Hand-over after the visit to the bag-filling plant

The customer fills cement, feed and fertiliser into bags and still stacks them by hand. They want a floor-standing palletizing robot, delivered complete with its base, controller and a gripper for bags. Other plants have asked for the same, so plan for 400 a year.

What it has to do:
- Carry 160 kg at the tool face, gripper included, at a reach of 3,143 mm from its turning axis.
- Take bags of up to 50 kg, 350 to 450 mm wide and 80 to 140 mm thick. They arrive on a conveyor with 50 mm rollers at 74 mm pitch.
- Stack them to 2 m, pallet included, on 1,200 by 1,000 mm pallets whose centres are 1.8 m from the turning axis. Pallets may stand all round the robot.
- Swing a quarter turn at full reach and load within 2 s.
- Keep the bag level throughout.

Limits:
- Base and controller together stay within 1.3 by 1.2 m of floor. There is no room for a separate cabinet. The floor takes anchors.
- The crane lifts 2,500 kg.
- Supply is 400 V three-phase, fused at 16 A, and air at 6 bar.
- The tool face follows ISO 9409-1-125-6-M10, because some plants will fit their own tools.

Safety:
- If the power fails, the arm stays where it is. If the air fails, the gripper keeps its bag.
- The stop circuit meets category 3 of ISO 13849-1.

The hall is dusty and the line runs two shifts. Their own fitters do the greasing and repairs.

This is a middle-priced machine. Cost counts, but a stopped line costs them more.

## Design

**What the stack asks of the arm**

The bag hangs about half a metre under the tool face. For the nearest bag of the first layer the wrist is therefore about 0.9 m under the shoulder. To clear a finished stack it is about 1.0 m above it.

I put the shoulder 390 mm out from the turning axis and 1,720 mm over the floor, with a 1,220 mm lower arm and a 1,300 mm forearm. The near, low bag then needs the forearm about 110° below level. The near, high one needs the lower arm about 28° back. I allow 126° and 44°. With the arms 165° apart they span 2,498 mm, and 390 + 2,498 + 255 mm of wrist gives the 3,143 mm.

**Keeping the bag level without two more motors**

A six-axis arm could hold the bag level by control. Its two extra wrist drives, at about 23.5 kg each, would add 47 × 9.81 × 1.3 = 600 N m to the forearm's drive. A gantry needs posts outside the permitted floor.

I use four driven axes and two levelling parallelograms with 555 mm levers, so the tool face stays level by geometry.

The forearm's motor and reducer weigh about 103 kg. At the elbow they would load the shoulder with 103 × 9.81 × 1.22 = 1,230 N m. I put them on the shoulder axis, opposite the lower arm's drive, and move the forearm through a 600 mm crank and a drive rod.

**The drive rod's bad angle**

At the drive's 11,000 N m peak the rod carries 18 kN when it is square to the crank. With the arms 165° apart it stands only 15° off the crank's line, and carries 11,000 / (0.6 × sin 15°) = 71 kN.

The rod is bowed 128 mm off the line of its pins, so it also bends. Its 124 mm deep I-section sees about 115 MPa, against some 250 MPa yield for ductile iron.

**Four axes, need against supply**

- **J1, waist.** The load alone gives 160 × 3.14² = 1,580 kg m². With the arm I estimate 3,400. A quarter turn in 2 s needs 1.57 rad/s², or 5,300 N m. The reducer allows 7,840 N m peak and 3,130 continuous.
- **J2, lower arm.** Arm and load put an estimated 7,170 N m on it when it lies level. A 40 N m motor through 129:1 gives 4,120 N m at 80%, so it needs help.
- **J3, forearm.** The load takes 160 × 9.81 × 1.3 = 2,040 N m of the same 4,120. The rest carries wrist and forearm.
- **J4, tool.** Gripper and bag have roughly 8 kg m². A quarter turn in 1 s takes 50 N m of the 490 available. The margin is for other tools.

**A spring instead of a bigger shoulder drive**

A J2 drive without help would have to be 1.7 times as strong, with a brake to match. I hang a spring can between the elbow and a lug 245 mm above the shoulder.

Two nested springs give 38 N/mm together, from 8.1 kN upright. At 90° of lean they pull 18.3 kN on a 240 mm lever, which is 4,400 N m. The worst remainder is an estimated 2,980 N m, at 68°. The brake holds 35 × 129 = 4,515 N m, or 1.5 times that.

At full lean the can pulls 20 kN on the elbow shaft, 159 mm outside its bearing. That bends the 70 mm journal at about 95 MPa.

**Cables through the waist**

A motor in the middle of J1 would block the way for cables. I set it 234 mm off centre. A 34-tooth pinion turns a 122-tooth wheel on a hollow reducer, and the bundle twists in an 80 mm tube.

The arm's cables run along the rear rod and through the hollow elbow shaft, where they turn 68° each way. A rotary union with slip rings passes air and signals through J4.

**Stopping after a full turn**

A fixed block under a fixed stop would cost part of the turn. Here a dog under the turret pushes a sliding rider along a bar, so the stop comes 1.7° past either end of 360°.

Behind each polyurethane ring stands a 56 × 2.5 mm steel tube. It carries the drive's 27 kN at 64 MPa. In an overrun it should fold at about 90 kN over 105 mm, which takes 9.4 kJ against an estimated 8.7. It is then replaced. At the motor's 3,000 rpm, however, the swing brings 0.5 × 3,400 × 2.46² = 10.3 kJ. The tube must be longer or J1's speed capped, and the folding force tested.

**A base with the controller inside**

One casting 1.2 m high would need a very large core and a machine that reaches both ends. I use four equal cored legs and a top, dowelled and screwed to a 1,170 × 1,060 × 25 mm floor plate. One pattern then serves 1,600 legs a year.

The cabinet stands between the legs, and its door lifts straight out. The braking resistor hangs outside it.

With the load at full reach I estimate 15 kN m of overturning moment. The robot's own weight resists about 10.5 at the plate's edge, so eight M20 anchors take the rest, 4.5 / 1.01 / 2 = 2.2 kN on each of the outer two. What an emergency stop adds, and what the floor bears, must still be worked out.

**Picking from rollers**

Suction leaks on dusty, porous bags, and side clamps let a soft bag sag. I use two jaws with eight 16 mm stainless tines each, at 74 mm pitch. They leave 4 mm on each side between the rollers.

If only four tines carry the bag, at their tips, each sees 125 × 250 / 244 = 128 MPa at the root of its M16 thread. Fatigue at that notch has yet to be tested. A 63 mm cylinder closes each jaw with about 150 N m, against at most 56 from a centred bag. Side guides and a hold-down plate steady the load.

**Processes for 400 a year**

- **Links, turret, legs and pedestal top** are sand castings in ductile iron, with 1.5° draft and mostly 3 mm of stock on machined faces. Wrist housing and elbow plate are A356, to save mass far out.
- **Pins, caps and flanges** are turned. Guards and cabinet are laser-cut and folded.
- **Spur gears** are hobbed from tempered 42CrMo4 and need no hardening.
- **Bought:** motors with brakes, reducers, bearings, cylinders, valves and electrical units.

**Assembly and service**

Base first, then the turret with its reducer. Lower arm and crank go in as one unit, and the shoulder reducers are pushed in from outside. Forearm, wrist, levelling rods, balancer, gripper and controller follow.

Two M16 × 130 jacking screws hold the balancer's rod out, so it can be fitted or removed free of load. Without the balancer a level arm puts 7,170 N m on J2's brake, which holds 4,515. On site the balancer therefore comes off only with the lower arm 44° back, and the breaker stays padlocked off until it is fitted again. The manual makes this a rule.

In that position the arm's weight pulls it backward, and its rear buffer stops it after one degree. At full load the buffer would carry 7,170 × sin 45° / 0.26 = 19,500 N, under half of the 42 kN that J2's peak can put on it.

Elbow, wrist and reducers have grease nipples. The rod eyes are greased for life.

**Check against the brief**

- **160 kg at 3,143 mm:** reach met by geometry. Static drive loads are inside the ratings by estimate, to be tested.
- **Quarter turn in 2 s:** 1.65 s by estimate, to be tested. Repeated at full reach with 2 s each way, J1's continuous rating needs a cycle of at least 11.5 s. The reducers' life over two shifts isn't shown, and must be worked out from the customer's bag rate.
- **Pallets to 2 m, all round:** met, at the near and far bags of both lowest and highest layers. The near ones need 110° of 126° and 28° of 44°, and the far ones lie about 2.2 m out.
- **Bags:** met. Guides set from 310 to 500 mm, and 64 to 158 mm fits under the hold-down. Gripper and a 50 kg bag come to about 125 kg.
- **Conveyor:** the tines fit between the rollers, but dip about 80 mm below the bag as they swing. The conveyor must be open that deep, to be checked on site.
- **Level bag:** met by geometry, with levelling rods as long as their arms, 1,220 and 1,300 mm.
- **Tool face:** met. Threads, pin hole and 80 mm recess follow the standard. The rim needs 170 mm at the back, where it fits over the reducer's output, but tools that centre on the outside need 160. Its front 8 mm are therefore turned down to 160 mm.
- **Floor:** met, 1,170 × 1,060 mm.
- **Crane:** met by estimate. The budget is 2,015 kg, and a sum of the pieces gives 2,189, of 2,500 allowed.
- **Supply:** the transformer's rated 7.5 kVA draws 10.8 A. Fast swings go above that for moments, to be tested on a 16 A fuse. Air at 6 bar: met.
- **Power failure:** met by estimate, with the balancer fitted. Without it J2's brake cannot hold a level arm, so the balancer comes off only with the arm leaned back over its rear buffer and the breaker padlocked.
- **Air failure:** end locks hold the shut jaws. To be tested.
- **Category 3:** two monitored channels cut the drives and vent the gripper. To be validated.
- **Dust:** lip seals, caps and filtered cabinet air. To be tested over two-shift running.
- **Cost:** not costed, so a middle price is unproven. Pieces and bought units must be priced at 400 a year before release.

Known weak spots:
- The tines open downward and outward, so they must open above the neighbouring bags. A 140 mm bag then drops about 220 mm. Whether filled bags survive that is open. It needs drop tests and, if they burst, jaws that draw the tines out level.
- A J2 overrun at speed crushes its forward buffers. Its energy must be worked out before the turret's pattern is cut. If they can't take it, the nose needs crush tubes like J1's.
- The balancer springs work at up to an estimated 780 MPa. I have their ends ground and the springs preset, but they still need a fatigue test.
- The reducers' lengths and bolt circles must be confirmed before patterns are cut.

design.py (build123d, millimetres) builds the pieces and their assembly, and ends with product, the parts list, where each made piece names the folder of its shop programs. Part 1 of 6:

FILE: design.py
"""Four-axis palletizing robot, 160 kg at 3,143 mm, on an arched pedestal, with its controller and a fork gripper for bags."""
import math
from collections import defaultdict, namedtuple
from contextlib import contextmanager
from functools import cache

from build123d import *


# Arm links are drawn in their side view: x along the link, z along its pivots, toward the robot's right.
# Outlines are corners (x, y, radius); turned profiles are corners (diameter, z, chamfer).
UP, DOWN, FORE, AFT, LEFT, RIGHT = (0, 0, 1), (0, 0, -1), (1, 0, 0), (-1, 0, 0), (0, 1, 0), (0, -1, 0)
PITCH = {3: 0.5, 4: 0.7, 5: 0.8, 6: 1, 8: 1.25, 10: 1.5, 12: 1.75, 16: 2, 20: 2.5}
CAP_HEAD = {3: (5.5, 2.5), 4: (7, 3), 5: (8.5, 4), 6: (10, 5), 8: (13, 6), 10: (16, 8), 12: (18, 10), 16: (24, 14), 20: (30, 17)}
DRAFT, STOCK, LEAD_IN = 1.5, 3, 1  # degrees; machining stock; chamfer of seats
FIT, SPIGOT_PLAY = 0.04, 0.18  # under size: the spigots of bought units, and those of caps, lids and adapters
EDGE_BREAK, MOUTH_ROUND, FACED_ROUND = 0.4, 2, 10  # a cut edge's chamfer; cast radii of a pocket's mouth, and of a rim that stays blunt once its stock is faced off
# Of each pair of locating pins one is a diamond pin, with its lands across the line to the round one: it takes up 0.26 mm either way in their distance
DIAMOND_PRESS, DIAMOND_PLAY, DIAMOND_LAND, DIAMOND_FLANK = 0.02, 0.12, 0.2, 30  # the p6 shank's oversize; the head's undersize; a land's width in diameters; degrees

Drilling = namedtuple("Drilling", "at out d depth kind through sink", defaults=("plain", True, 0))
Seat = namedtuple("Seat", "at out d depth cored fit broken", defaults=(0, 0, False, False))  # from the finished face at "at"; depth 0 only faces it; broken: a chamfered mouth
Sheet = namedtuple("Sheet", "line t radius length")  # middle line (x, z) of a folded sheet that runs along y
Bearing = namedtuple("Bearing", "d outer width cup", defaults=(0,))  # cup: width of a tapered bearing's outer ring
Motor = namedtuple("Motor", "square pilot circle bolt shaft shaft_length key body cap")
Reducer = namedtuple("Reducer", "flange body output length flange_from flange_to bore sun planet")
Gear = namedtuple("Gear", "module teeth width")
ORing = namedtuple("ORing", "bore cord")


def polar(length, angle, start=(0, 0)):
    return start[0] + length * math.cos(math.radians(angle)), start[1] + length * math.sin(math.radians(angle))


def circle_of(d, count, first=0, centre=(0, 0)):
    return [polar(d / 2, first + 360 * k / count, centre) for k in range(count)]


def grid(xs, ys):
    return [(x, y) for x in xs for y in ys]


def at_z(z, points):
    return [(x, y, z) for x, y in points]


def at_y(y, points):
    return [(x, y, z) for x, z in points]


def at_x(x, points):
    return [(x, y, z) for y, z in points]


def plain(points, out, d, depth, sink=0):
    return [Drilling(p, out, d, depth, sink=sink) for p in points]


def tapped(points, out, d, depth, through=False):
    return [Drilling(p, out, d, depth, "tap", through) for p in points]


def reamed(points, out, d, depth, through=True):
    return [Drilling(p, out, d, depth, "ream", through) for p in points]


# ---- Axes and pose
SHOULDER = (390, 1720)
LOWER_ARM, FOREARM, CRANK, LEVER, FRONT_ANGLE, REAR_ANGLE = 1220, 1300, 600, 555, 30, 153
WRIST_REACH, WRIST_DROP, BALANCER_RISE = 255, 160, 245
LEAN, DROOP, PEDESTAL_TURN, GRIPPER_TURN = 32, 28, 46, -50
WAIST_MIDDLE = PEDESTAL_TURN - 90  # in the middle of J1's range the arm stands square to the pedestal
ELBOW = polar(LOWER_ARM, 90 - LEAN, SHOULDER)
WRIST = polar(FOREARM, -DROOP, ELBOW)
CRANK_END, TAIL_END = polar(CRANK, 180 - DROOP, SHOULDER), polar(CRANK, 180 - DROOP, ELBOW)
REAR_LEVER, FRONT_LEVER = polar(LEVER, REAR_ANGLE), polar(LEVER, FRONT_ANGLE)
BRACKET_END, PLATE_REAR = polar(LEVER, REAR_ANGLE, SHOULDER), polar(LEVER, REAR_ANGLE, ELBOW)
PLATE_FRONT, WRIST_TOP = polar(LEVER, FRONT_ANGLE, ELBOW), polar(LEVER, FRONT_ANGLE, WRIST)
ANCHOR = (SHOULDER[0], SHOULDER[1] + BALANCER_RISE)
BALANCER_SPAN = math.dist(ANCHOR, ELBOW)
BALANCER_ANGLE = math.degrees(math.atan2(ELBOW[1] - ANCHOR[1], ELBOW[0] - ANCHOR[0]))

# ---- Drives. Motor faces and the reducers' ratios and ratings are catalogue values; the reducers' lengths and bolt circles are estimates
MAIN_MOTOR = Motor(174, 114.3, 200, 12, 35, 79, 10, 260, 30)
WRIST_MOTOR = Motor(130, 110, 145, 8, 24, 55, 8, 150, 45)
WAIST_REDUCER = Reducer(440, 384, 330, 120, 58, 80, 138, 130, 100)
SHOULDER_REDUCER = Reducer(400, 328, 280, 120, 100, 122, 60, 34, 100)
WRIST_REDUCER = Reducer(222, 190, 160, 62, 8, 20, 66, 62, 48)
WAIST_CYCLOID, SHOULDER_RATIO, WRIST_CYCLOID = 35.61, 129, 32.54
WAIST_WHEEL, WAIST_PINION = Gear(3, 122, 25), Gear(3, 34, 29)
WRIST_WHEEL, WRIST_PINION = Gear(2, 88, 16), Gear(2, 48, 20)
BACKLASH = 0.15
SEAT_PLAY = 0.15  # the seats of J1's and J4's reducers are milled this much over size, so that their h7 spigots always go in
WAIST_CENTRES = WAIST_WHEEL.module * (WAIST_WHEEL.teeth + WAIST_PINION.teeth) / 2
WRIST_CENTRES = WRIST_WHEEL.module * (WRIST_WHEEL.teeth + WRIST_PINION.teeth) / 2
WAIST_WHEEL_Z, WRIST_WHEEL_Z = 147, 79  # over the reducer's output face
WAIST_OUTPUT_BOLTS = [polar(135, post + a) for post in (60, 180, 300) for a in (-30, -15, 0, 15, 30)]
SHOULDER_OUTPUT_BOLTS = [polar(r, post + a) for post in (60, 180, 300) for r, a in ((103, -16), (103, 0), (103, 16), (70, 0))]
WRIST_OUTPUT_BOLTS = circle_of(140, 12, 15)
WAIST_CASE_BOLTS, WRIST_CASE_BOLTS = circle_of(412, 18, 10), circle_of(206, 8, 22.5)
SHOULDER_CIRCLE, J2_BOLTS, J3_BOLTS = 354, 18, 24
K6, N7, SLIP = 0.015, 0.03, 0.02  # a journal's oversize, a tight housing's undersize, and the play of a slip fit
WAIST_JOURNAL, WRIST_JOURNAL = 110 + K6, 60 + K6
WAIST_PILOT, WRIST_PILOT, GEAR_PILOT = 120, 64, 5  # a ground recess centres each wheel on its reducer's input gear
WAIST_WHEEL_PROFILE = [(100, GEAR_PILOT), (WAIST_PILOT, GEAR_PILOT), (WAIST_PILOT, 0, 0.5), (372, 0), (372, 25), (118, 25), (118, 37), (WAIST_JOURNAL, 37), (WAIST_JOURNAL, 52, 1), (100, 52, 1)]
WRIST_WHEEL_PROFILE = [(52, GEAR_PILOT), (WRIST_PILOT, GEAR_PILOT), (WRIST_PILOT, 0, 0.5), (180, 0), (180, 16), (65, 16), (65, 26), (WRIST_JOURNAL, 26), (WRIST_JOURNAL, 35, 0.5), (52, 35, 0.5)]
WAIST_WHEEL_HOLES = plain(at_z(WAIST_WHEEL.width, circle_of(168, 6)), UP, 9, WAIST_WHEEL.width)
WRIST_WHEEL_HOLES = plain(at_z(WRIST_WHEEL.width, circle_of(94, 6)), UP, 6.6, WRIST_WHEEL.width)
WAIST_INPUT_THREADS = tapped([(*h.at[:2], WAIST_WHEEL_Z) for h in WAIST_WHEEL_HOLES], UP, 8, 11, True)
WRIST_INPUT_THREADS = tapped([(*h.at[:2], WRIST_WHEEL_Z) for h in WRIST_WHEEL_HOLES], UP, 6, 9, True)
WAIST_OUTPUT_THREADS, WRIST_OUTPUT_THREADS = tapped(at_z(0, WAIST_OUTPUT_BOLTS), DOWN, 16, 28), tapped(at_z(0, WRIST_OUTPUT_BOLTS), DOWN, 8, 15)
SHOULDER_OUTPUT_HOLES = plain(at_z(SHOULDER_REDUCER.length, SHOULDER_OUTPUT_BOLTS), UP, 17, SHOULDER_REDUCER.length)
WAIST_PINION_LENGTH, WRIST_PINION_LENGTH, INPUT_GEAR_END = 80, 58, 160
WAIST_PINION_PROFILE = [(35, 0, 0.5), (108, 0), (108, 29), (56, 29), (56, WAIST_PINION_LENGTH, 1), (35, WAIST_PINION_LENGTH, 0.5)]
WRIST_PINION_PROFILE = [(24, 0, 0.5), (100, 0), (100, 20), (42, 20), (42, WRIST_PINION_LENGTH, 1), (24, WRIST_PINION_LENGTH, 0.5)]
PILOT, SHAFT_SHOULDER, KEY_RISE = 4, 5, 3.3  # a motor's pilot and its shaft's shoulder stand out of the flange; DIN 6885 hub keyway
# O-rings close every fixed face of the four grease rooms: squeezed 25%, in grooves filled to 76%
O_RINGS = {"Main motor": ORing(114, 2), "Wrist motor": ORing(110, 2), "J1 case": ORing(384, 3), "Shoulder case": ORing(328, 2), "J4 case": ORing(190, 1.5),
           "J1 output": ORing(160, 3), "Shoulder output": ORing(250, 3), "J4 output": ORing(80, 2), "J1 tube": ORing(94, 2)}
GROOVES = {name: (round(ring.bore + 2.75 * ring.cord, 1), round(0.75 * ring.cord, 2)) for name, ring in O_RINGS.items()}  # outside diameter, depth
OUTPUT_Z, CHEEK_IN, CHEEK_OUT, MOTOR_FLANGE = 115, 140, 215, 46
MOTOR_FLANGE_RIM, MOTOR_FLANGE_ROOM = 22, 16
CASE_GROOVE, PILOT_GROOVE = GROOVES["Shoulder case"], GROOVES["Main motor"]
MOTOR_FLANGE_PROFILE = [(328, CASE_GROOVE[1]), CASE_GROOVE, (CASE_GROOVE[0], 0), (382, 0, 1), (382, MOTOR_FLANGE_RIM, 2), (312, MOTOR_FLANGE_RIM), (290, MOTOR_FLANGE),
                        (PILOT_GROOVE[0], MOTOR_FLANGE), (PILOT_GROOVE[0], MOTOR_FLANGE - PILOT_GROOVE[1]), (MAIN_MOTOR.pilot, MOTOR_FLANGE - PILOT_GROOVE[1]),
                        (MAIN_MOTOR.pilot, MOTOR_FLANGE_ROOM), (270, MOTOR_FLANGE_ROOM), (270, 7), (328, 7)]
MOTOR_FLANGE_TAPS = tapped(at_z(MOTOR_FLANGE, circle_of(MAIN_MOTOR.circle, 4, 45)), UP, 12, 20)
MOTOR_FLANGE_PORTS = tapped(at_z(MOTOR_FLANGE, circle_of(240, 2, 70)), UP, 6, MOTOR_FLANGE - MOTOR_FLANGE_ROOM, True)


def motor_flange_holes(count):
    return plain(at_z(MOTOR_FLANGE_RIM, circle_of(SHOULDER_CIRCLE, count)), UP, 13.5, MOTOR_FLANGE_RIM)


# ---- Pivots: bearings, seals and shafts
ROD_BEARING, LINK_BEARING, ARM_BEARING = Bearing(35, 62, 18, 14), Bearing(50, 80, 20, 15.5), Bearing(70, 100, 20, 16)  # ISO 355: 32007, 32010, 32914
WAIST_BEARING, WRIST_BEARING = Bearing(110, 140, 16), Bearing(60, 78, 10)  # 6822, 6812
# A CRBH25025 joins lower arm and crank, so that both shoulder reducers share the tilting moment. Turret, lower arm and crank each have their two seats
# on this axis ground in one holding, and a shim under J3's case is picked so that the row of three bearings is free of thrust
HUB_BEARING, HUB_BEARING_Z, HUB_FACE = Bearing(250, 310, 25), 8, 45
HUB_BEARING_TOP, NIP = HUB_BEARING_Z + HUB_BEARING.width, 0.2  # each ring stands out of its seat by the nip, and its presser flange clamps it on a shoulder
OUTER_PRESSER, INNER_PRESSER, PRESSER_T = (350, 292), (270, 214), 8
OUTER_PRESSER_BOLTS, INNER_PRESSER_BOLTS = circle_of(331, 18), circle_of(232, 18)
PRESSER_KEY_HOLES = [polar(331 / 2, angle) for angle in (-14, 6, 26)]  # in the crank, over the screws that it covers
PAIR_RING, CAGE_ROOM, SHIM = 2, 4, 0.5  # a matched pair's setting rings; a shoulder's bore under the cup's diameter; shims as drawn
ROD_PAIR, LINK_PAIR = (2 * b.width + PAIR_RING for b in (ROD_BEARING, LINK_BEARING))
ROD_STAND, LINK_STAND = (b.width - b.cup for b in (ROD_BEARING, LINK_BEARING))  # a cone stands so far out of its cup
ROD_JOURNAL, LINK_JOURNAL, ARM_JOURNAL, HUB_JOURNAL = (b.d + K6 for b in (ROD_BEARING, LINK_BEARING, ARM_BEARING, HUB_BEARING))
ROD_SEAL, LINK_SEAL, ARM_SEAL, CAP_SEAL = Bearing(45, 55, 7), Bearing(60, 72, 8), Bearing(80, 100, 10), Bearing(70, 85, 8)
WAIST_SEAL, WRIST_SEAL = Bearing(90, 110, 12), Bearing(45, 60, 8)
EYE_GAP, EYE_LIP, EYE_FACE, STUD_HOLE = 3, 13, 64, 20  # from the face that carries the stud
EYE_WIDTH = EYE_FACE - EYE_GAP
STUD_PRESS, STUD_END = ROD_SEAL.d + 0.04, EYE_LIP + ROD_PAIR - 0.2  # a stud is pressed down to the floor of its bore, which bears the screw's 70 kN at 50 MPa
STUD_PROFILE = [(13, -STUD_HOLE), (STUD_PRESS, -STUD_HOLE, 1), (STUD_PRESS, EYE_LIP, 1), (ROD_JOURNAL, EYE_LIP), (ROD_JOURNAL, STUD_END, 1), (13, STUD_END)]
WASHER = 5
HUB_HALF, EAR_IN, EAR_OUT, ARM_SEAL_Z, ARM_BEARING_Z = 70, 78, 150, 86, 108
# Elbow and wrist shafts sit in the forearm on two steps. Journal, first step and key run in free; both steps grip only in the last 70 mm.
# Chilled in dry ice, a shaft is 0.04 under its bores and slides up to its collar without a press
HUB_BORES = (71, 72)
HUB_PRESS, SEAL_TRACK = [bore + 0.035 for bore in HUB_BORES], ARM_BEARING.d - 0.1  # the bearings pass loosely over the cap seals' tracks
FORK_IN, FORK_PAD, FORK_OUT, FORK_FLOOR, LINK_HALF = 40, 38, 70, 60, 30
CAP_RIM, ROD_CAP_RIM = 6, 8
SPACER_PROFILE = [(70.1, 0, 0.5), (ARM_SEAL.d, 0, 1), (ARM_SEAL.d, ARM_BEARING_Z - HUB_HALF, 1), (70.1, ARM_BEARING_Z - HUB_HALF, 0.5)]
ARM_CAP, ARM_CAP_END, GREASE_Z = 148, ARM_BEARING_Z + ARM_BEARING.width - EAR_OUT - SHIM, 138  # the shims under the caps are picked for 0.03 of preload
ARM_CAP_SPIGOT = [(92, ARM_CAP_END), (100 - SPIGOT_PLAY, ARM_CAP_END, 0.5), (100 - SPIGOT_PLAY, 0), (ARM_CAP, 0), (ARM_CAP, CAP_RIM, 1)]
WRIST_CAP_PROFILE = [(0, 0), (92, 0), *ARM_CAP_SPIGOT, (0, CAP_RIM)]
ELBOW_CAP_PROFILE = [(76, -5), (92, -5), *ARM_CAP_SPIGOT, (CAP_SEAL.outer, CAP_RIM, 0.5), (CAP_SEAL.outer, CAP_RIM - CAP_SEAL.width), (76, CAP_RIM - CAP_SEAL.width)]
ARM_CAP_BOLTS, ROD_CAP_BOLTS, LINK_CAP_BOLTS, PIN_BOLTS = circle_of(126, 4, 45), circle_of(75, 3, 0), circle_of(94, 4, 45), circle_of(84, 4, 45)
ARM_CAP_HOLES = (plain(at_z(CAP_RIM, ARM_CAP_BOLTS), UP, 6.6, CAP_RIM)
                 + [Drilling((50 * x, 50 * y, GREASE_Z - EAR_OUT - SHIM), (x, y, 0), 5, 5) for x, y, _ in (FORE, LEFT, AFT, RIGHT)])
ROD_CAP_HOLES = plain(at_z(ROD_CAP_RIM, ROD_CAP_BOLTS), UP, 4.5, ROD_CAP_RIM)
HUB_CAP_HOLES = plain(at_z(CAP_RIM, LINK_CAP_BOLTS), UP, 4.5, CAP_RIM)
PLATE_IN, PLATE_OUT, PLATE_HUB_IN, PLATE_BEARING_Z, REAR_STUD_Z, FRONT_STUD_Z, ANCHOR_Z = 201, 262, 162, 207, 272, 140, 245


def cup_spigot(b, end):
    """The part of a cap's profile that bears on a bearing's cup."""
    return [(b.outer - CAGE_ROOM, end), (b.outer - SPIGOT_PLAY, end, 0.5), (b.outer - SPIGOT_PLAY, 0)]


def cap_profile(d):
    return [(0, 5), (ROD_BEARING.outer - CAGE_ROOM, 5), *cup_spigot(ROD_BEARING, EYE_LIP + ROD_PAIR - ROD_STAND - EYE_FACE), (d, 0), (d, ROD_CAP_RIM, 0.5), (0, ROD_CAP_RIM)]


def seal_ring_profile(d, rim, end):
    return [(LINK_SEAL.outer, end + 6), (LINK_BEARING.outer - CAGE_ROOM, end + 6), *cup_spigot(LINK_BEARING, end), (d, 0), (d, rim, 0.5), (LINK_SEAL.outer, rim, 0.5)]


ROD_CAP_PROFILE, PLATE_CAP_PROFILE = cap_profile(86), cap_profile(104)
HUB_CAP_PROFILE = seal_ring_profile(108, CAP_RIM, PLATE_BEARING_Z + LINK_PAIR - LINK_STAND - PLATE_OUT)
RETAINER_PROFILE = seal_ring_profile(106, 4, LINK_PAIR / 2 - LINK_STAND - LINK_HALF)
RETAINER_HOLES = plain(at_z(4, LINK_CAP_BOLTS), UP, 4.5, 4)
PIN_FLANGE, PIN_SHOULDER = 104, LINK_PAIR / 2 - FORK_OUT - SHIM  # the shim is picked so that the shoulder clamps cones and bush on the fork's machined pad
LINK_PIN_PROFILE = [(0, -128), (LINK_JOURNAL, -128, 1), (LINK_JOURNAL, PIN_SHOULDER), (59.98, PIN_SHOULDER, 1), (59.98, 0), (PIN_FLANGE, 0), (PIN_FLANGE, 8, 1), (0, 8)]
LINK_PIN_HOLES = plain(at_z(8, PIN_BOLTS), UP, 6.6, 8)
LINK_PIN_PULLER = tapped([(0, 0, 8)], UP, 12, 20)
LINK_BUSH_PROFILE = [(50.06, 0, 1), (59.98, 0, 1), (59.98, FORK_PAD - LINK_PAIR / 2, 1), (50.06, FORK_PAD - LINK_PAIR / 2, 1)]
ELBOW_SHAFT_LEFT, ELBOW_SHAFT_RIGHT, ELBOW_BORE, ELBOW_SLOT = 0.5 - PLATE_BEARING_Z - LINK_PAIR, ANCHOR_Z + STUD_END, 32, (76, 26)
ELBOW_KEY, ELBOW_KEY_Z, KEY_SEAT = (40, 12, 8), -42, 5  # DIN 6885; its round nose finds the keyway, and leads the cable slot under the forearm's cored hole
KEY_FLOOR, KEYWAY_TOP, JOURNAL_END = HUB_BORES[0] / 2 - KEY_SEAT, HUB_BORES[0] / 2 + KEY_RISE, ARM_BEARING_Z + ARM_BEARING.width + 2
HUB_SEAT = [(ARM_JOURNAL, 1 - HUB_HALF), (HUB_PRESS[0], 4 - HUB_HALF), (HUB_PRESS[0], 1), (HUB_PRESS[1], 4), (HUB_PRESS[1], HUB_HALF),
            (ARM_SEAL.d, HUB_HALF), (ARM_SEAL.d, ARM_BEARING_Z, 1), (ARM_JOURNAL, ARM_BEARING_Z)]
ELBOW_SHAFT_PROFILE = [(0, 40), (ELBOW_BORE, 40), (ELBOW_BORE, ELBOW_SHAFT_LEFT), (LINK_JOURNAL, ELBOW_SHAFT_LEFT, 1), (LINK_JOURNAL, -PLATE_BEARING_Z), (60, -PLATE_BEARING_Z, 1), (60, -158),
                       (SEAL_TRACK, -158, 1), (SEAL_TRACK, -JOURNAL_END - 2), (ARM_JOURNAL, -JOURNAL_END), *HUB_SEAT, (ARM_JOURNAL, JOURNAL_END), (SEAL_TRACK, JOURNAL_END + 2),
                       (SEAL_TRACK, ANCHOR_Z, 1), (45, ANCHOR_Z), (45, ANCHOR_Z + EYE_LIP, 1), (ROD_JOURNAL, ANCHOR_Z + EYE_LIP), (ROD_JOURNAL, ELBOW_SHAFT_RIGHT, 1), (0, ELBOW_SHAFT_RIGHT)]
KEEPER, KEEPER_BOLTS = 13, circle_of(41, 4, 45)
KEEPER_PROFILE = [(ELBOW_BORE, 0), (LINK_SEAL.d, 0, 1), (LINK_SEAL.d, KEEPER, 0.5), (ELBOW_BORE, KEEPER, 0.5)]
ELBOW_SHAFT_HOLES = tapped([(0, 0, ELBOW_SHAFT_RIGHT)], UP, 12, 28) + tapped(at_z(ELBOW_SHAFT_LEFT, KEEPER_BOLTS), DOWN, 4, 10)
KEEPER_HOLES = plain(at_z(KEEPER, KEEPER_BOLTS), UP, 4.5, KEEPER)
# In the elbow shaft the harness touches only plastic: a liner with a bell mouth, which stands on the keeper ring, and a rounded frame in the slot. Both are bedded in silicone adhesive
LINER_BORE, LINER_DEPTH, LINER_BELL, LINER_PLAY = 27, 215, (48, 16), 0.3
SLOT_LINER, SLOT_LINER_Y = (64, 20), (12, 32)
WRIST_SHAFT_HALF = 132
WRIST_SHAFT_PROFILE = [(0, -WRIST_SHAFT_HALF), (ARM_JOURNAL, -WRIST_SHAFT_HALF, 1), *HUB_SEAT, (ARM_JOURNAL, WRIST_SHAFT_HALF, 1), (0, WRIST_SHAFT_HALF)]
WRIST_SHAFT_PULLER = tapped([(0, 0, WRIST_SHAFT_HALF)], UP, 20, 32)


def stud_seats(at, out, boss):
    """Face and bore for a pivot stud."""
    return [Seat(at, out, boss + 6), Seat(at, out, ROD_SEAL.d, STUD_HOLE, 0, True)]


def stud_thread(at, out):
    return tapped([tuple(Vector(at) - Vector(out) * STUD_HOLE)], out, 12, 27)


def pair_seats(at, out, b, depth, cored):
    """The seat of a matched pair whose inner cone ends so deep, and the room for its cage."""
    return [Seat(at, out, b.outer - N7, depth - b.width + b.cup, cored, True), Seat(at, out, b.outer - CAGE_ROOM, depth, cored)]


def eye_seats(x, y, z, boss):
    """Face, bearing seat and seal seat of an eye that opens to the left at z."""
    return [Seat((x, y, z), DOWN, boss + 6), *pair_seats((x, y, z), DOWN, ROD_BEARING, EYE_FACE - EYE_LIP, 46), Seat((x, y, z), DOWN, ROD_SEAL.outer, EYE_WIDTH - 2.5, 46, True)]


def ear_seats(at, out, boss):
    """Face and bore of a fork's ear, with a shoulder for the seal."""
    return [Seat(at, out, boss + 6, 0, 90), Seat(at, out, ARM_BEARING.outer - K6, EAR_OUT - ARM_SEAL_Z, 90, True), Seat(at, out, 95, EAR_OUT - EAR_IN + 2, 90)]


def nipple_hole(at, out, depth):
    """A nipple's thread, and the passage behind it."""
    return [Drilling(at, out, 5, depth), *tapped([at], out, 6, 9)]


def zero_hole(r, angle, z, on=Plane.XY):
    """A reamed hole in a rim. Each axis has one on either side; a two-pin mastering gauge enters both only at its zero."""
    at = on.from_local_coords((*polar(r, angle), z))
    return reamed([tuple(at)], tuple((at - on.from_local_coords((0, 0, z))).normalized()), 8, 10, False)


def moved(points, centre):
    return [(x + centre[0], y + centre[1]) for x, y in points]


FLOOR_PLATE, FLOOR_WINDOW = (1170, 1060, 25), (620, 500)
LEG_ANGLES = (41, 139, 221, 319)
LEG_HEIGHT, LEG_HALF, LEG_WALL, LEG_FOOT_HALF = 1085, 76, 11, 94
LEG_OUTLINE = [(478, -70, 30), (648, -70, 30), (648, 870, 120), (531, LEG_HEIGHT + 80, 30), (232, LEG_HEIGHT + 80, 30), (478, 850, 480)]
LEG_ROOM = [(490, 40, 12), (636, 40, 12), (636, 868, 108), (566, LEG_HEIGHT - 42, 12), (342, LEG_HEIGHT - 42, 8), (490, 854, 492)]
LEG_TOE, LEG_TOES = 25, ((420, 477), (649, 706))  # both toes of the foot are milled for the screw heads
LEG_FOOT = [(434, -5, 6), (692, -5, 6), (692, LEG_TOE + 5, 6), (434, LEG_TOE + 5, 6)]
LEG_FOOT_BOLTS, LEG_TOP_BOLTS = grid((454, 672), (-55, 55)), grid((362, 512), (-42, 42))
LEG_FOOT_DOWELS, LEG_TOP_DOWELS, LEG_DOWEL = grid((454, 672), (0,)), [(531, 0)], (12, 40)
TOP_DOWEL_ANGLES = LEG_ANGLES[::2]  # two opposite legs locate the top; the other two are only screwed to it
LEG_FOOT_HOLES = plain(at_y(LEG_TOE, LEG_FOOT_BOLTS), LEFT, 17.5, LEG_TOE)
LEG_HOLES = (LEG_FOOT_HOLES + tapped(at_y(LEG_HEIGHT, LEG_TOP_BOLTS), LEFT, 16, 29)
             + reamed(at_y(0, LEG_FOOT_DOWELS), RIGHT, LEG_DOWEL[0], LEG_TOE) + reamed(at_y(LEG_HEIGHT, LEG_TOP_DOWELS), LEFT, LEG_DOWEL[0], LEG_DOWEL[1] / 2, False))
TOP_Z = FLOOR_PLATE[2] + LEG_HEIGHT
TOP_DECK, TOP_BOSS, TOP_POCKET, TOP_UNDER, TOP_REACH, TOP_CORNER, TOP_WAIST = 62, 109, 43, 60, 556, 82, (420, 375)
WAIST_Z = TOP_Z + TOP_BOSS - 4


def round_legs(points, angles=LEG_ANGLES):
    """Points (radial, across) of one leg, at each of those legs."""
    return [polar(t, a + 90, polar(r, a)) for a in angles for r, t in points]


def top_outline(inset):
    """A corner over each leg, and hollow sides between them."""
    corners = []
    for k, a in enumerate(LEG_ANGLES):
        corners.append((*polar(TOP_WAIST[k % 2] - inset, 90 * k), 900))
        corners += [(*polar(way * (TOP_CORNER - inset / 2), a + 90, polar(TOP_REACH - inset, a)), 40 - inset) for way in (-1, 1)]
    return corners


CABINET_FEET = grid((-180, 180), (-325, 325))
BATTERY_AT, BATTERY_BOLTS = (-308, 0), [(0, -86), (0, 86)]
FLOOR_LEG_HOLES = (tapped(at_z(FLOOR_PLATE[2], round_legs(LEG_FOOT_BOLTS)), UP, 16, FLOOR_PLATE[2], True)
                   + reamed(at_z(FLOOR_PLATE[2], round_legs(LEG_FOOT_DOWELS)), UP, LEG_DOWEL[0], FLOOR_PLATE[2]))
FLOOR_CABINET_HOLES = tapped(at_z(FLOOR_PLATE[2], CABINET_FEET), UP, 8, FLOOR_PLATE[2], True)
FLOOR_EARTH = Drilling((275, -275, FLOOR_PLATE[2]), UP, 5, 12, "tap", False)
ANCHOR_HOLES = grid((-535, 535), (-170, 170)) + grid((-230, 230), (-480, 480))  # for M20 anchors
WAIST_TUBE_BOLTS = circle_of(122, 4, 45)
TOP_LEG_HOLES = plain(at_z(TOP_DECK - 17, round_legs(LEG_TOP_BOLTS)), UP, 17.5, TOP_DECK - 17)
TOP_REDUCER_HOLES = plain(at_z(TOP_UNDER, WAIST_OUTPUT_BOLTS), DOWN, 17.5, 45)
TOP_TUBE_HOLES = tapped(at_z(TOP_UNDER, WAIST_TUBE_BOLTS), DOWN, 6, 14)
TOP_BATTERY_HOLES = tapped(at_z(0, moved(BATTERY_BOLTS, BATTERY_AT)), DOWN, 6, 16)
TOP_DRAINS = plain(at_z(TOP_DECK, grid((-120, 120), (-290, 290))), UP, 6.6, TOP_DECK - TOP_POCKET)
TOP_GREASE_DRAIN = tapped([(60, 0, TOP_UNDER)], DOWN, 8, 14) + plain([(60, 0, TOP_UNDER)], DOWN, 6.75, 45)  # J1's old grease leaves under the reducer
TOP_LIFTING_HOLES = tapped(at_z(TOP_DECK, round_legs([(505, 0)])), UP, 20, 32)  # for four DIN 580 eye bolts, which come out after delivery
# J1 stop. A dog under the turret pushes a rider along a bar onto a buffer, 1.7 degrees past either end of the full turn. Behind each buffer stands a crush tube.
# It bears the drive's peak (27 kN) unharmed; in an overrun it folds at 90 kN over 105 mm, takes the 8.7 kJ of full speed, reach and load, and is then renewed.
STOP_RADIUS, DOG_RADIUS, STOP_PAD, STOP_AXIS, STOP_TRAVEL = 282, 290, TOP_DECK + 5, 40, 76
DOG, DOG_HOLE, DOG_DROP, RIDER, STOP_BAR, STOP_BUFFER, STOP_LUG = 60, 65, 33, (76, 76, 69), 50, (70, 20), (110, 56, 70)
CRUSH_TUBE = (56, 2.5, 150)  # diameter, wall, length
STOP_HALF = RIDER[1] / 2 + STOP_TRAVEL + STOP_BUFFER[1] + WASHER + CRUSH_TUBE[2]
STOP_END, STOP_SHOULDER = STOP_HALF + STOP_LUG[1], (32, 16)  # each lug bears on a cast shoulder, so long and high; its screws only hold it down
STOP_LUG_BOLTS, RIDER_PAD, LUG_PAD = grid((-38, 38), (20,)), (RIDER[0] / 2 + 4, 185), STOP_LUG[0] / 2 + 3  # the pads' half sizes
DOG_PROFILE = [(0, -DOG_DROP), (DOG - 1, -DOG_DROP, 2), (DOG - 1, 0), (DOG + 0.03, 2), (DOG + 0.03, DOG_HOLE, 1), (0, DOG_HOLE)]
DOG_THREADS = tapped([(0, 0, DOG_HOLE)], UP, 12, 24) + tapped([(0, 0, -DOG_DROP)], DOWN, 12, 16)  # for its screw and for a puller
STOP_BAR_PROFILE = [(0, -STOP_HALF - 30), (24.7, -STOP_HALF - 30, 1), (24.7, -STOP_HALF), (STOP_BAR, -STOP_HALF, 1),
                    (STOP_BAR, STOP_HALF, 1), (24.7, STOP_HALF), (24.7, STOP_HALF + 30, 1), (0, STOP_HALF + 30)]
STOP_LUG_HOLES = plain(at_z(STOP_LUG[2], STOP_LUG_BOLTS), UP, 17.5, STOP_LUG[2]) + plain([(0, 0, STOP_AXIS)], RIGHT, 25, STOP_LUG[1])
RIDER_SEATS = [Seat((0, 0, RIDER[1]), UP, STOP_BAR + 0.3, RIDER[1] + 0.5, 0, True)]
TOP_STOP_HOLES = tapped([(STOP_RADIUS + x, side * (STOP_HALF + y), STOP_PAD) for side in (-1, 1) for x, y in STOP_LUG_BOLTS], UP, 16, 32)
TOP_HOLES = (TOP_LEG_HOLES + TOP_REDUCER_HOLES + TOP_TUBE_HOLES + TOP_BATTERY_HOLES + TOP_GREASE_DRAIN + TOP_LIFTING_HOLES + TOP_STOP_HOLES
             + reamed(at_z(0, round_legs(LEG_TOP_DOWELS, TOP_DOWEL_ANGLES)), DOWN, LEG_DOWEL[0], LEG_DOWEL[1] / 2 + 2, False) + zero_hole(219, WAIST_MIDDLE - PEDESTAL_TURN, 90))
TOP_SEATS = ([Seat((0, 0, TOP_BOSS), UP, 446, 0, 84), Seat((0, 0, TOP_BOSS), UP, WAIST_REDUCER.output + SEAT_PLAY, 4, 84, True)]
             + [Seat((x, y, TOP_DECK), UP, 26, 17, broken=True) for x, y in round_legs(LEG_TOP_BOLTS)]
             + [Seat((0, 0, TOP_UNDER), DOWN, 304, 0, 84), Seat((0, 0, TOP_UNDER), DOWN, *GROOVES["J1 tube"], 84), Seat((0, 0, TOP_UNDER), DOWN, 94, 50, 84, True)])
WAIST_TUBE_PROFILE = [(80, -8, 3), (144, -8, 1), (144, 0), (94 - SPIGOT_PLAY, 0), (94 - SPIGOT_PLAY, 20, 1), (90, 20), (90, 270, 1.5), (80, 270, 2)]
WAIST_TUBE_HOLES = plain(at_z(-8, WAIST_TUBE_BOLTS), DOWN, 6.6, 8)
WAIST_TUBE_WINDOW = plain([(*TOP_GREASE_DRAIN[0].at[:2], -8)], DOWN, 14, 8)  # for the drain screw

# ---- Turret: upright, from its seat on the J1 reducer
TURRET_Z = WAIST_Z + WAIST_REDUCER.flange_to
RING, LUG, BRACKET = [(x, z - TURRET_Z) for x, z in (SHOULDER, ANCHOR, BRACKET_END)]
WAIST_MOTOR_ANGLE, WAIST_MOTOR_TURN, WAIST_PAD, TURRET_DECK, TURRET_CEILING, TURRET_CROWN = 241, -28, 150, 80, 104, 140
WAIST_MOTOR_AT, TURRET_TOP, TURRET_DATUM = polar(WAIST_CENTRES, WAIST_MOTOR_ANGLE), 735, -421
TURRET_PLATE = [(-268, 272, 110), (-268, -230, 200), (-100, -425, 200), (150, -425, 170), (262, -240, 100), (262, 272, 30)]
TURRET_SKIRT = [(-245, 245, 235), (-230, -225, 190), (-90, -424.5, 190), (145, -424.5, 160), (245, -235, 100), (245, 245, 235)]
TURRET_POCKET = [(54, -228, 12), (54, -346, 50), (-24, -346, 50), (-78, -304, 14), (-102, -336, 14), (-30, -392, 60), (135, -392, 130), (224, -232, 60),
                 (215, -110, 10), (130, -195, 200)]  # round the stop dog's boss
CHEEK_OUTLINE = [(15, 50, 12), (270, 50, 12), (520, 285, 12), (390, 425, 12), (215, 470, 12), (62, 200, 200)]
CHEEK_RIB = [(225, 42, 11), (275, 42, 30), (534, 288, 11), (505, 312, 11)]
SLING_EAR, SLING_EYE = [(455, 585, 10), (570, 420, 10), (622, 590, 40), (560, 665, 40)], ((570, 583), (62, 34))
LUG_OUTLINE = [(300, 590, 12), (480, 590, 12), (390, 770, 46)]
BRACKET_OUTLINE = [(-160, 50, 12), (-40, 50, 12), (-50, 490, 50), (230, 490, 12), (390, 520, 12), (390, 604, 12), (-10, 604, 60), (-72, 700, 12), (-156, 690, 12)]
BRACKET_RIBS = [[(0, 586, 5), (340, 586, 5), (340, 608, 5), (0, 608, 5)], [(40, 494, 5), (60, 494, 5), (60, 596, 5), (40, 596, 5)]]
# J2's forward stop: a ledge on the lower arm meets the nose's buffers 230 mm from the axis, with 48 kN at the drive's peak. An overrun at speed crushes them, and they are renewed
NOSE_ANGLE, NOSE_AT, NOSE_Y, NOSE_RIDGE, NOSE_WALL, NOSE_BUFFER = 45, (460, 170), (-42, 114), 104, 30, 63
NOSE_OUTLINE = [(180, 44, 14), (320, 44, 60), (*polar(56, -NOSE_ANGLE, NOSE_AT), 14), (*polar(-50, -NOSE_ANGLE, NOSE_AT), 14), (180, 112, 14)]
NOSE_HOLLOW = [(225, 84, 14), (335, 84, 40), (440, 138, 14), (330, 248, 14), (225, 248, 14)]
NOSE_OUT = (math.sin(math.radians(NOSE_ANGLE)), 0, math.cos(math.radians(NOSE_ANGLE)))
BUFFER_D, BUFFER_HEIGHT, TALL_BUFFER_HEIGHT, BUFFER_BASE, BUFFER_SPACING = 50, 34, 43, 4, 34  # each pair is met about a degree past the range, before any metal
BACK_STOP, BACK_STOP_LEAN = (260, 60, -62), -45  # J2's rear buffer, on the lower arm; it meets a lug inside the bracket
BACK_STOP_PAD = (-92, 6)  # from, to: it ends short of the crank's path, and leaves the front buffers their stroke
BACK_LUG = (BACK_STOP[0] - 35, BACK_STOP[1] + BUFFER_HEIGHT, BACK_STOP[0] + 35, BACK_STOP[1] + BUFFER_HEIGHT + 46, 10)
DOG_AT = polar(DOG_RADIUS, PEDESTAL_TURN + 180 - WAIST_MIDDLE)
DOG_SCREW = plain([(*DOG_AT, TURRET_DECK)], UP, 13.5, TURRET_DECK + 5 - DOG_HOLE)
CHEEK_FACES = {LEFT: CHEEK_OUT, RIGHT: SHIM - CHEEK_OUT}
TURRET_SEATS = ([Seat((0, 0, 0), DOWN, 444, 0, 370), Seat((0, 0, 0), DOWN, *GROOVES["J1 case"], 376), Seat((0, 0, 0), DOWN, WAIST_REDUCER.body + SEAT_PLAY, 50, 376, True),
                 Seat((*DOG_AT, -5), DOWN, DOG, DOG_HOLE, 0, True),
                 Seat((0, 0, TURRET_CEILING), DOWN, WAIST_BEARING.outer + SLIP, 16.5, 96, True), Seat((0, 0, TURRET_CEILING), DOWN, 128, 18, 96),
                 Seat((0, 0, TURRET_CROWN), UP, WAIST_SEAL.outer, 12, 96, True),
                 Seat((*WAIST_MOTOR_AT, WAIST_PAD), UP, 250, 0, 100), Seat((*WAIST_MOTOR_AT, WAIST_PAD), UP, *GROOVES["Main motor"], 100),
                 Seat((*WAIST_MOTOR_AT, WAIST_PAD), UP, MAIN_MOTOR.pilot, 29, 100, True)]
                + [Seat((RING[0], y, RING[1]), out, d, depth, 318, depth > 0) for out, y in CHEEK_FACES.items() for d, depth in ((404, 0), (SHOULDER_REDUCER.body, 76))]
                + stud_seats((LUG[0], -ANCHOR_Z, LUG[1]), RIGHT, 70) + stud_seats((BRACKET[0], REAR_STUD_Z, BRACKET[1]), LEFT, 72))
TURRET_CASE_HOLES = tapped(at_z(0, WAIST_CASE_BOLTS), DOWN, 12, 22)
TURRET_MOTOR_HOLES = tapped(at_z(WAIST_PAD, circle_of(MAIN_MOTOR.circle, 4, 45 + WAIST_MOTOR_TURN, WAIST_MOTOR_AT)), UP, 12, 24)
TURRET_J2_HOLES = tapped(at_y(CHEEK_FACES[LEFT], circle_of(SHOULDER_CIRCLE, J2_BOLTS, 0, RING)), LEFT, 12, 30)
TURRET_J3_HOLES = tapped(at_y(CHEEK_FACES[RIGHT], circle_of(SHOULDER_CIRCLE, J3_BOLTS, 0, RING)), RIGHT, 12, 30)
TURRET_PORTS = tapped(at_z(120, [(-160, 40), (160, 40)]), UP, 6, 16, True)
TURRET_STUD_HOLES = stud_thread((LUG[0], -ANCHOR_Z, LUG[1]), RIGHT) + stud_thread((BRACKET[0], REAR_STUD_Z, BRACKET[1]), LEFT)


def buffer_holes(at, out, across, spacing=BUFFER_SPACING):
    """A thread each side of a pad's ridge, square to its drafted faces."""
    at, out, across, slope = Vector(at), Vector(out), Vector(across), math.tan(math.radians(DRAFT))
    return [Drilling(tuple(at + (across * way - out * slope) * spacing), tuple((out + across * (way * slope)).normalized()), 10, 14, "tap", False) for way in (-1, 1)]


TURRET_BUFFER_HOLES = [buffer_holes((NOSE_AT[0], NOSE_RIDGE, NOSE_AT[1]), NOSE_OUT, LEFT, NOSE_RIDGE - y)[0] for y in (0, 2 * BUFFER_SPACING)]

# ---- Lower arm: rows are (x, front, back, left, right)
LOWER_ARM_ROWS = [(40, -178, 140, -112, 40), (170, -184, 78, -112, 40), (260, -182, 42, -100, 48), (400, -180, 36, -80, 80), (740, -172, 40, -80, 80),
                  (960, -146, 54, -146, 146), (1100, -120, 84, -146, 146), (1220, -92, 92, -146, 146)]
LOWER_ARM_ROOM = [(60, -164, 112, -96, 26), (170, -169, 62, -96, 26), (260, -168, 28, -86, 34), (400, -166, 22, -66, 66), (740, -158, 26, -66, 66), (850, -132, 18, -96, 96), (960, -118, 26, -128, 128)]
LOWER_ARM_HUB, LOWER_ARM_EAR, LOWER_ARM_FORK, CORE_HOLE, LOWER_ARM_WINDOWS = 370, 196, 985, 70, (345, 545, 745)
LOWER_ARM_WINDOW, LOWER_ARM_LEDGE = (88, 66), [(50, -152, 8), (170, -233, 14), (194, -229, 14), (262, -152, 8)]
FORK_RELIEF, FORK_RELIEF_HALF = [(935, 58), (990, 42), (990, 75), (935, 75)], 72  # the fork's root falls away under the forearm's tail, and leaves the rear buffers their stroke
LOWER_ARM_SEATS = ([Seat((0, 0, -OUTPUT_Z - 5), DOWN, LOWER_ARM_HUB + 6, 0, 60), Seat((0, 0, -OUTPUT_Z - 5), DOWN, SHOULDER_REDUCER.output, 5, 60, True)]
                   + [Seat((0, 0, HUB_FACE), UP, LOWER_ARM_HUB + 6, 0, 286), Seat((0, 0, HUB_FACE), UP, OUTER_PRESSER[0] + 2, HUB_FACE - HUB_BEARING_TOP + NIP, 286),
                      Seat((0, 0, HUB_BEARING_TOP - NIP), UP, HUB_BEARING.outer + SLIP, HUB_BEARING.width - NIP, 286, True)]
                   + [seat for out in (UP, DOWN) for seat in ear_seats((LOWER_ARM, 0, out[2] * EAR_OUT), out, LOWER_ARM_EAR)])
FRONT_PAD, BACK_PAD = (895, -160), (870, 52)
FRONT_BUFFER_HOLES, BACK_BUFFER_HOLES = buffer_holes((*FRONT_PAD, 0), RIGHT, UP), buffer_holes((*BACK_PAD, 0), LEFT, UP)
BACK_STOP_HOLE = buffer_holes((*BACK_STOP[:2], 0), LEFT, UP, -BACK_STOP[2])[:1]
ELBOW_NIPPLES = [hole for z in (-GREASE_Z, GREASE_Z) for hole in nipple_hole((LOWER_ARM + 94.5, 0, z), FORE, 45)]
LOWER_ARM_HUB_HOLES = tapped(at_z(-OUTPUT_Z, SHOULDER_OUTPUT_BOLTS), DOWN, 16, 34)
LOWER_ARM_CAP_HOLES = [hole for out in (UP, DOWN) for hole in tapped(at_z(out[2] * EAR_OUT, moved(ARM_CAP_BOLTS, (LOWER_ARM, 0))), out, 6, 13)]
LOWER_ARM_PRESSER_HOLES = tapped(at_z(HUB_BEARING_TOP - NIP, OUTER_PRESSER_BOLTS), UP, 6, 14)


def hub_drain(rim, out):
    """A plug's thread in a hub's rim, and the passage to it from the reducer's spur gears: new grease from the motor's side drives the old through the whole reducer"""
    angle, pocket, sunk = 120, 106, 15
    at, outward = (*polar(rim, -out[2] * angle), out[2] * (OUTPUT_Z - sunk)), (*polar(1, -out[2] * angle), 0)
    return [*tapped([at], outward, 10, 13), Drilling(at, outward, 8.5, rim - pocket + 3, through=False),
            Drilling((*polar(pocket, -out[2] * angle), out[2] * OUTPUT_Z), out, 8, sunk, through=False)]


LOWER_ARM_DRAIN = hub_drain(182.5, DOWN)
LOWER_ARM_HOLES = (LOWER_ARM_HUB_HOLES + LOWER_ARM_PRESSER_HOLES + LOWER_ARM_DRAIN + LOWER_ARM_CAP_HOLES + FRONT_BUFFER_HOLES + BACK_BUFFER_HOLES + BACK_STOP_HOLE
                   + ELBOW_NIPPLES + zero_hole(182.5, -90, -100))

# ---- Crank and drive rod
CRANK_ROWS = [(90, -100, 108, 52, 114), (230, -52, 96, 52, 110), (420, -42, 82, -64, 74), (600, -48, 48, -64, 71)]
CRANK_RECESS = [(x, y0, y1, z, 150) for x, y0, y1, z in ((165, -48, 78, 114), (185, -43, 77, 103), (232, -30, 74, 101), (385, -23, 63, 72), (405, -22, 62, 79))]
CRANK_HUB, CRANK_PARTING, FORK_BOSS = 304, 62, 114


def fork_seats(x):
    return [Seat((x, 0, -FORK_OUT), DOWN, FORK_BOSS + 6), Seat((x, 0, -FORK_OUT), DOWN, LINK_SEAL.d, FORK_OUT + FORK_PAD, 45, True),
            Seat((x, 0, -FORK_OUT), DOWN, LINK_BEARING.d, FORK_OUT + FORK_FLOOR, 45, True)]


def fork_holes(x):
    return tapped(at_z(-FORK_OUT, moved(PIN_BOLTS, (x, 0))), DOWN, 6, 14)


CRANK_SPIGOT, SPIGOT_END = (270, 214), HUB_BEARING_Z + NIP  # diameters as cast
CRANK_SEATS = ([Seat((0, 0, OUTPUT_Z + 5), UP, CRANK_HUB + 6, 0, 60), Seat((0, 0, OUTPUT_Z + 5), UP, SHOULDER_REDUCER.output, 5, 60, True),
                Seat((0, 0, SPIGOT_END), DOWN, CRANK_SPIGOT[0] + 6, 0, CRANK_SPIGOT[1] - 6)] + fork_seats(CRANK))
CRANK_HUB_HOLES = tapped(at_z(OUTPUT_Z, SHOULDER_OUTPUT_BOLTS), UP, 16, 34)
CRANK_PRESSER_HOLES, CRANK_DRAIN = tapped(at_z(SPIGOT_END, INNER_PRESSER_BOLTS), DOWN, 6, 14), hub_drain(151, UP)

CRANK_HOLES = (CRANK_HUB_HOLES + CRANK_PRESSER_HOLES + CRANK_DRAIN + plain(at_z(52, PRESSER_KEY_HOLES), DOWN, 12, 63) + fork_holes(CRANK)
               + plain([(CRANK, 0, 76)], UP, 25, 14) + zero_hole(151, 180, 100))
DRIVE_ROD_OUTLINE = [(0, -44, 12), (268, 66, 160), (952, 66, 160), (1220, -44, 12), (1230, 40, 12), (965, 190, 220), (255, 190, 220), (-10, 40, 12)]
DRIVE_ROD_PANELS = [[(90, 14, 10), (265, 84, 178), (596, 84, 12), (596, 172, 12), (260, 172, 202), (68, 62, 10)],
                    [(624, 84, 12), (955, 84, 178), (1130, 14, 10), (1152, 62, 10), (960, 172, 202), (624, 172, 12)]]
DRIVE_ROD_HALF, DRIVE_ROD_WEB, DRIVE_ROD_EYE = 26, 8, 112
DRIVE_ROD_SEATS = [seat for at in ((0, 0, -LINK_HALF), (LOWER_ARM, 0, -LINK_HALF)) for seat in (
    Seat(at, DOWN, DRIVE_ROD_EYE + 6, 0, 62), *pair_seats(at, DOWN, LINK_BEARING, LINK_HALF + LINK_PAIR / 2, 62), Seat(at, DOWN, LINK_SEAL.outer, 58.3, 62, True))]
DRIVE_ROD_HOLES = [hole for x in (0, LOWER_ARM) for hole in tapped(at_z(-LINK_HALF, moved(LINK_CAP_BOLTS, (x, 0))), DOWN, 4, 10)]

# ---- Forearm
FOREARM_HALF, TAIL_HALF, FOREARM_WALL, FOREARM_HUB, FOREARM_NOSE = 66, 58, 11, 176, 144
FOREARM_OUTLINE = [(-92, -20, 20), (78, -20, 20), (128, 112, 100), (1060, -68, 400), (1300, -62, 20), (1300, 62, 20), (1085, 62, 300), (235, 282, 500), (-92, 282, 20)]
TAIL_OUTLINE = [(-600, -40, 18), (-500, 12, 100), (-40, -8, 18), (-40, 279, 18), (-250, 272, 260), (-610, 46, 18)]
TAIL_RIM = [(-462, 12, 8), (-70, -5, 8), (-70, 23, 8), (-462, 40, 8)]
FOREARM_ROOM = [(-456, 24, 14), (76, 8, 14), (121, 125, 111), (1060, -56, 388), (1285, -51, 14), (1285, 51, 14), (1084, 51, 312), (234, 271, 488), (-246, 260, 248), (-456, 128, 14)]
FOREARM_SLOPE, FOREARM_WINDOWS = 14.5, [(480, 219), (730, 154), (980, 89)]
FOREARM_SEATS = ([Seat((x, 0, out[2] * HUB_HALF), out, d + 6, 0, 58) for x, d in ((0, FOREARM_HUB), (FOREARM, FOREARM_NOSE)) for out in (UP, DOWN)]
                 + [Seat((x, 0, HUB_HALF), UP, d, depth, 64, True) for x in (0, FOREARM) for d, depth in zip(HUB_BORES[::-1], (HUB_HALF, 2 * HUB_HALF + 1))] + fork_seats(-CRANK))

# ---- Elbow plate and levelling rods
PLATE_BOSS, PLATE_HUB, PLATE_PARTING, PLATE_RECESS, PLATE_WEB = 136, 190, -246, -251, 14
PLATE_ARM = [(0, -88, 14), (LEVER, -56, 14), (LEVER, 56, 14), (0, 88, 14)]
PLATE_PANEL = [(110, -64, 14), (LEVER - 88, -43, 14), (LEVER - 88, 43, 14), (110, 64, 14)]
PLATE_SEATS = ([Seat((0, 0, -PLATE_OUT), DOWN, PLATE_HUB + 6, 0, 60), *pair_seats((0, 0, -PLATE_OUT), DOWN, LINK_BEARING, PLATE_OUT - PLATE_BEARING_Z, 62),
                Seat((0, 0, -PLATE_OUT), DOWN, LINK_SEAL.outer, PLATE_OUT - PLATE_HUB_IN + 1, 64, True)]
               + eye_seats(*FRONT_LEVER, -PLATE_OUT, PLATE_BOSS) + stud_seats((*REAR_LEVER, -REAR_STUD_Z), DOWN, 80))
PLATE_NIPPLE = nipple_hole((0, -59.5, -190), RIGHT, 24)
PLATE_HOLES = (tapped(at_z(-PLATE_OUT, LINK_CAP_BOLTS + moved(ROD_CAP_BOLTS, FRONT_LEVER)), DOWN, 4, 10)
               + stud_thread((*REAR_LEVER, -REAR_STUD_Z), DOWN) + PLATE_NIPPLE)
ROD_EYE, REAR_ROD_EYE, ROD_SHANK = 92, 122, (36, 26)  # a rod's z is 0 in the middle of its shank
ROD_STUD_Z = 25
ROD_FACE = ROD_STUD_Z - EYE_FACE
FRONT_ROD_FACE = FRONT_STUD_Z + ROD_STUD_Z - PLATE_IN + EYE_GAP
REAR_ROD_SEATS = eye_seats(0, 0, ROD_FACE, ROD_EYE + 8) + eye_seats(LOWER_ARM, 0, ROD_FACE, REAR_ROD_EYE)
REAR_ROD_HOLES = tapped(at_z(ROD_FACE, ROD_CAP_BOLTS + moved(ROD_CAP_BOLTS, (LOWER_ARM, 0))), DOWN, 4, 10)
FRONT_ROD_SEATS = stud_seats((0, 0, FRONT_ROD_FACE), DOWN, ROD_EYE) + eye_seats(FOREARM, 0, ROD_FACE, ROD_EYE)
FRONT_ROD_HOLES = stud_thread((0, 0, FRONT_ROD_FACE), DOWN) + tapped(at_z(ROD_FACE, moved(ROD_CAP_BOLTS, (FOREARM, 0))), DOWN, 4, 10)

# ---- Wrist housing: upright, from the wrist pivot
TOOL_FLANGE = 20
WRIST_OUTPUT_Z = TOOL_FLANGE - WRIST_DROP
WRIST_SEAT_Z = WRIST_OUTPUT_Z + WRIST_REDUCER.flange_to
WRIST_CEILING, WRIST_BOSS, WRIST_EAR, WRIST_TOP_IN = -35, 250, 158, 82
J4_AT, WRIST_MOTOR_AT = (WRIST_REACH, 0), (WRIST_REACH, -WRIST_CENTRES)
WRIST_BODY = [(102, 128, 14), (102, -128, 14), (372, -128, 90), (372, 128, 60)]
WRIST_EAR_OUTLINE = [(0, -72, 12), (200, -80, 12), (200, -8, 12), (120, 0, 60), (20, 68, 12)]
WRIST_TRUSS = [(30, -70, 10), (335, -80, 20), (520, 250, 10), (455, 305, 10), (30, 55, 10)]
WRIST_WINDOWS = [[(100, 48, 10), (270, 48, 14), (270, 160, 14)], [(325, 10, 8), (358, 10, 10), (452, 200, 14), (412, 242, 14), (325, 190, 14)]]
WRIST_RIBS, WRIST_RIMS = (130, 205, 280), [[(60, -74, 6), (322, -82, 6), (322, -62, 6), (60, -54, 6)], [(40, 46, 6), (450, 287, 6), (443, 300, 6), (33, 59, 6)]]
WRIST_POST_RIB, WRIST_FRONT_RIM = (274, 20, 286, 196, 5), [(316, -72, 5), (327, -78, 5), (490, 213, 5), (479, 219, 5)]
WRIST_SEATS = ([Seat((*J4_AT, WRIST_SEAT_Z), DOWN, WRIST_BOSS + 6, 0, 180), Seat((*J4_AT, WRIST_SEAT_Z), DOWN, *GROOVES["J4 case"], 180),
                Seat((*J4_AT, WRIST_SEAT_Z), DOWN, WRIST_REDUCER.body + SEAT_PLAY, 50, 180, True),
                Seat((*J4_AT, WRIST_CEILING), DOWN, WRIST_BEARING.outer + SLIP, 10.5, 48, True), Seat((*J4_AT, WRIST_CEILING), DOWN, 71, 12, 48),
                Seat((*J4_AT, -4), UP, WRIST_SEAL.outer, 8, 48, True),
                Seat((*WRIST_MOTOR_AT, 0), UP, 214, 0, 96), Seat((*WRIST_MOTOR_AT, 0), UP, *GROOVES["Wrist motor"], 96), Seat((*WRIST_MOTOR_AT, 0), UP, WRIST_MOTOR.pilot, 33, 96, True)]
               + [seat for out in (LEFT, RIGHT) for seat in ear_seats((0, out[1] * EAR_OUT, 0), out, WRIST_EAR)]
               + stud_seats((FRONT_LEVER[0], FRONT_STUD_Z, FRONT_LEVER[1]), LEFT, 116))
WRIST_CASE_HOLES = tapped(at_z(WRIST_SEAT_Z, moved(WRIST_CASE_BOLTS, J4_AT)), DOWN, 8, 21)
WRIST_MOTOR_HOLES = tapped(at_z(0, circle_of(WRIST_MOTOR.circle, 4, 45, WRIST_MOTOR_AT)), UP, 8, 20)
WRIST_PORTS = tapped(at_z(-4, moved([(-66, 20), (66, 20)], J4_AT)), UP, 6, 31, True)
WRIST_PIVOT_HOLES = ([hole for out in (LEFT, RIGHT) for hole in tapped(at_y(out[1] * EAR_OUT, ARM_CAP_BOLTS), out, 6, 13)]
                     + stud_thread((FRONT_LEVER[0], FRONT_STUD_Z, FRONT_LEVER[1]), LEFT))
WRIST_NIPPLES = [hole for y in (-GREASE_Z, GREASE_Z) for hole in nipple_hole((-78.5, y, 0), AFT, 29)]
# Tool face to ISO 9409-1-125-6-M10
TOOL_BOLTS, TOOL_DOWEL, TOOL_PIN = circle_of(125, 6, 30), polar(62.5, 0), (10, 24)
TOOL_FLANGE_PROFILE = [(80, 0, 0.5), (160, 0, 1), (160, 8), (170, 8, 0.5), (170, 23, 0.5), (160, 23, 0.5), (160, TOOL_FLANGE), (45, TOOL_FLANGE, 0.5), (45, 6), (80, 6)]
TOOL_FLANGE_SEATS = [Seat(p, DOWN, 15, 9) for p in at_z(0, WRIST_OUTPUT_BOLTS)]
TOOL_FLANGE_BOLTS = plain(at_z(9, WRIST_OUTPUT_BOLTS), DOWN, 9, 11)
TOOL_FLANGE_DRAIN = nipple_hole((-85, 0, 13), AFT, 57) + plain([(-29, 0, TOOL_FLANGE)], UP, 5, 6)  # J4's old grease leaves under the reducer
TOOL_FLANGE_HOLES = (TOOL_FLANGE_BOLTS + tapped(at_z(0, TOOL_BOLTS), DOWN, 10, TOOL_FLANGE, True) + reamed(at_z(0, [TOOL_DOWEL]), DOWN, 10, TOOL_FLANGE)
                     + [hole._replace(through=False) for hole in TOOL_FLANGE_DRAIN] + zero_hole(85, 0, 14))
WRIST_TUBE_PRESS, UNION_SEAT = 45.06, 38
WRIST_TUBE_PROFILE = [(37, 6, 1.5), (WRIST_TUBE_PRESS, 6, 1), (WRIST_TUBE_PRESS, TOOL_FLANGE), (45, TOOL_FLANGE + 1), (45, 160, 1), (UNION_SEAT, 160, 1), (UNION_SEAT, 130), (37, 130)]

# ---- Balancer: z runs from the elbow down the can
CAN_D, CAN_WALL, CAN_TOP, CAN_END, CAN_HEAD, CAN_LID = 230, 12, 104, 880, 24, 20
CAN_BORE, CAN_LENGTH = CAN_D - 2 * CAN_WALL, CAN_END - CAN_LID - CAN_TOP - CAN_HEAD
BALANCER_Z = ANCHOR_Z + EYE_GAP + EYE_WIDTH / 2
CAN_SPIGOT = CAN_BORE - 0.6
# Outside diameter, wire, active coils, free length. Together 38 N/mm: 8.1 kN with the arm upright, 20 kN at full lean. Wound with opposite hands, ends ground, then preset to these free lengths
OUTER_SPRING, INNER_SPRING = (200, 21, 13, 880), (150, 15, 18, 930)
OUTER_SEAT, INNER_SEAT = (outer - 2 * wire - 1 for outer, wire, *_ in (OUTER_SPRING, INNER_SPRING))  # steps that centre each spring at both ends
SEAT_STEP, SPRING_GUIDE, PISTON_HUB, ROD_BUSH_Z, ROD_WIPER = 8, 260, 100, -48, Bearing(36, 47, 7)
CAN_HEAD_PROFILE = [(22, 0), (CAN_D, 0, 14), (CAN_D, CAN_HEAD), (CAN_SPIGOT, CAN_HEAD), (CAN_SPIGOT, CAN_HEAD + 4, 1), (22, CAN_HEAD + 4)]
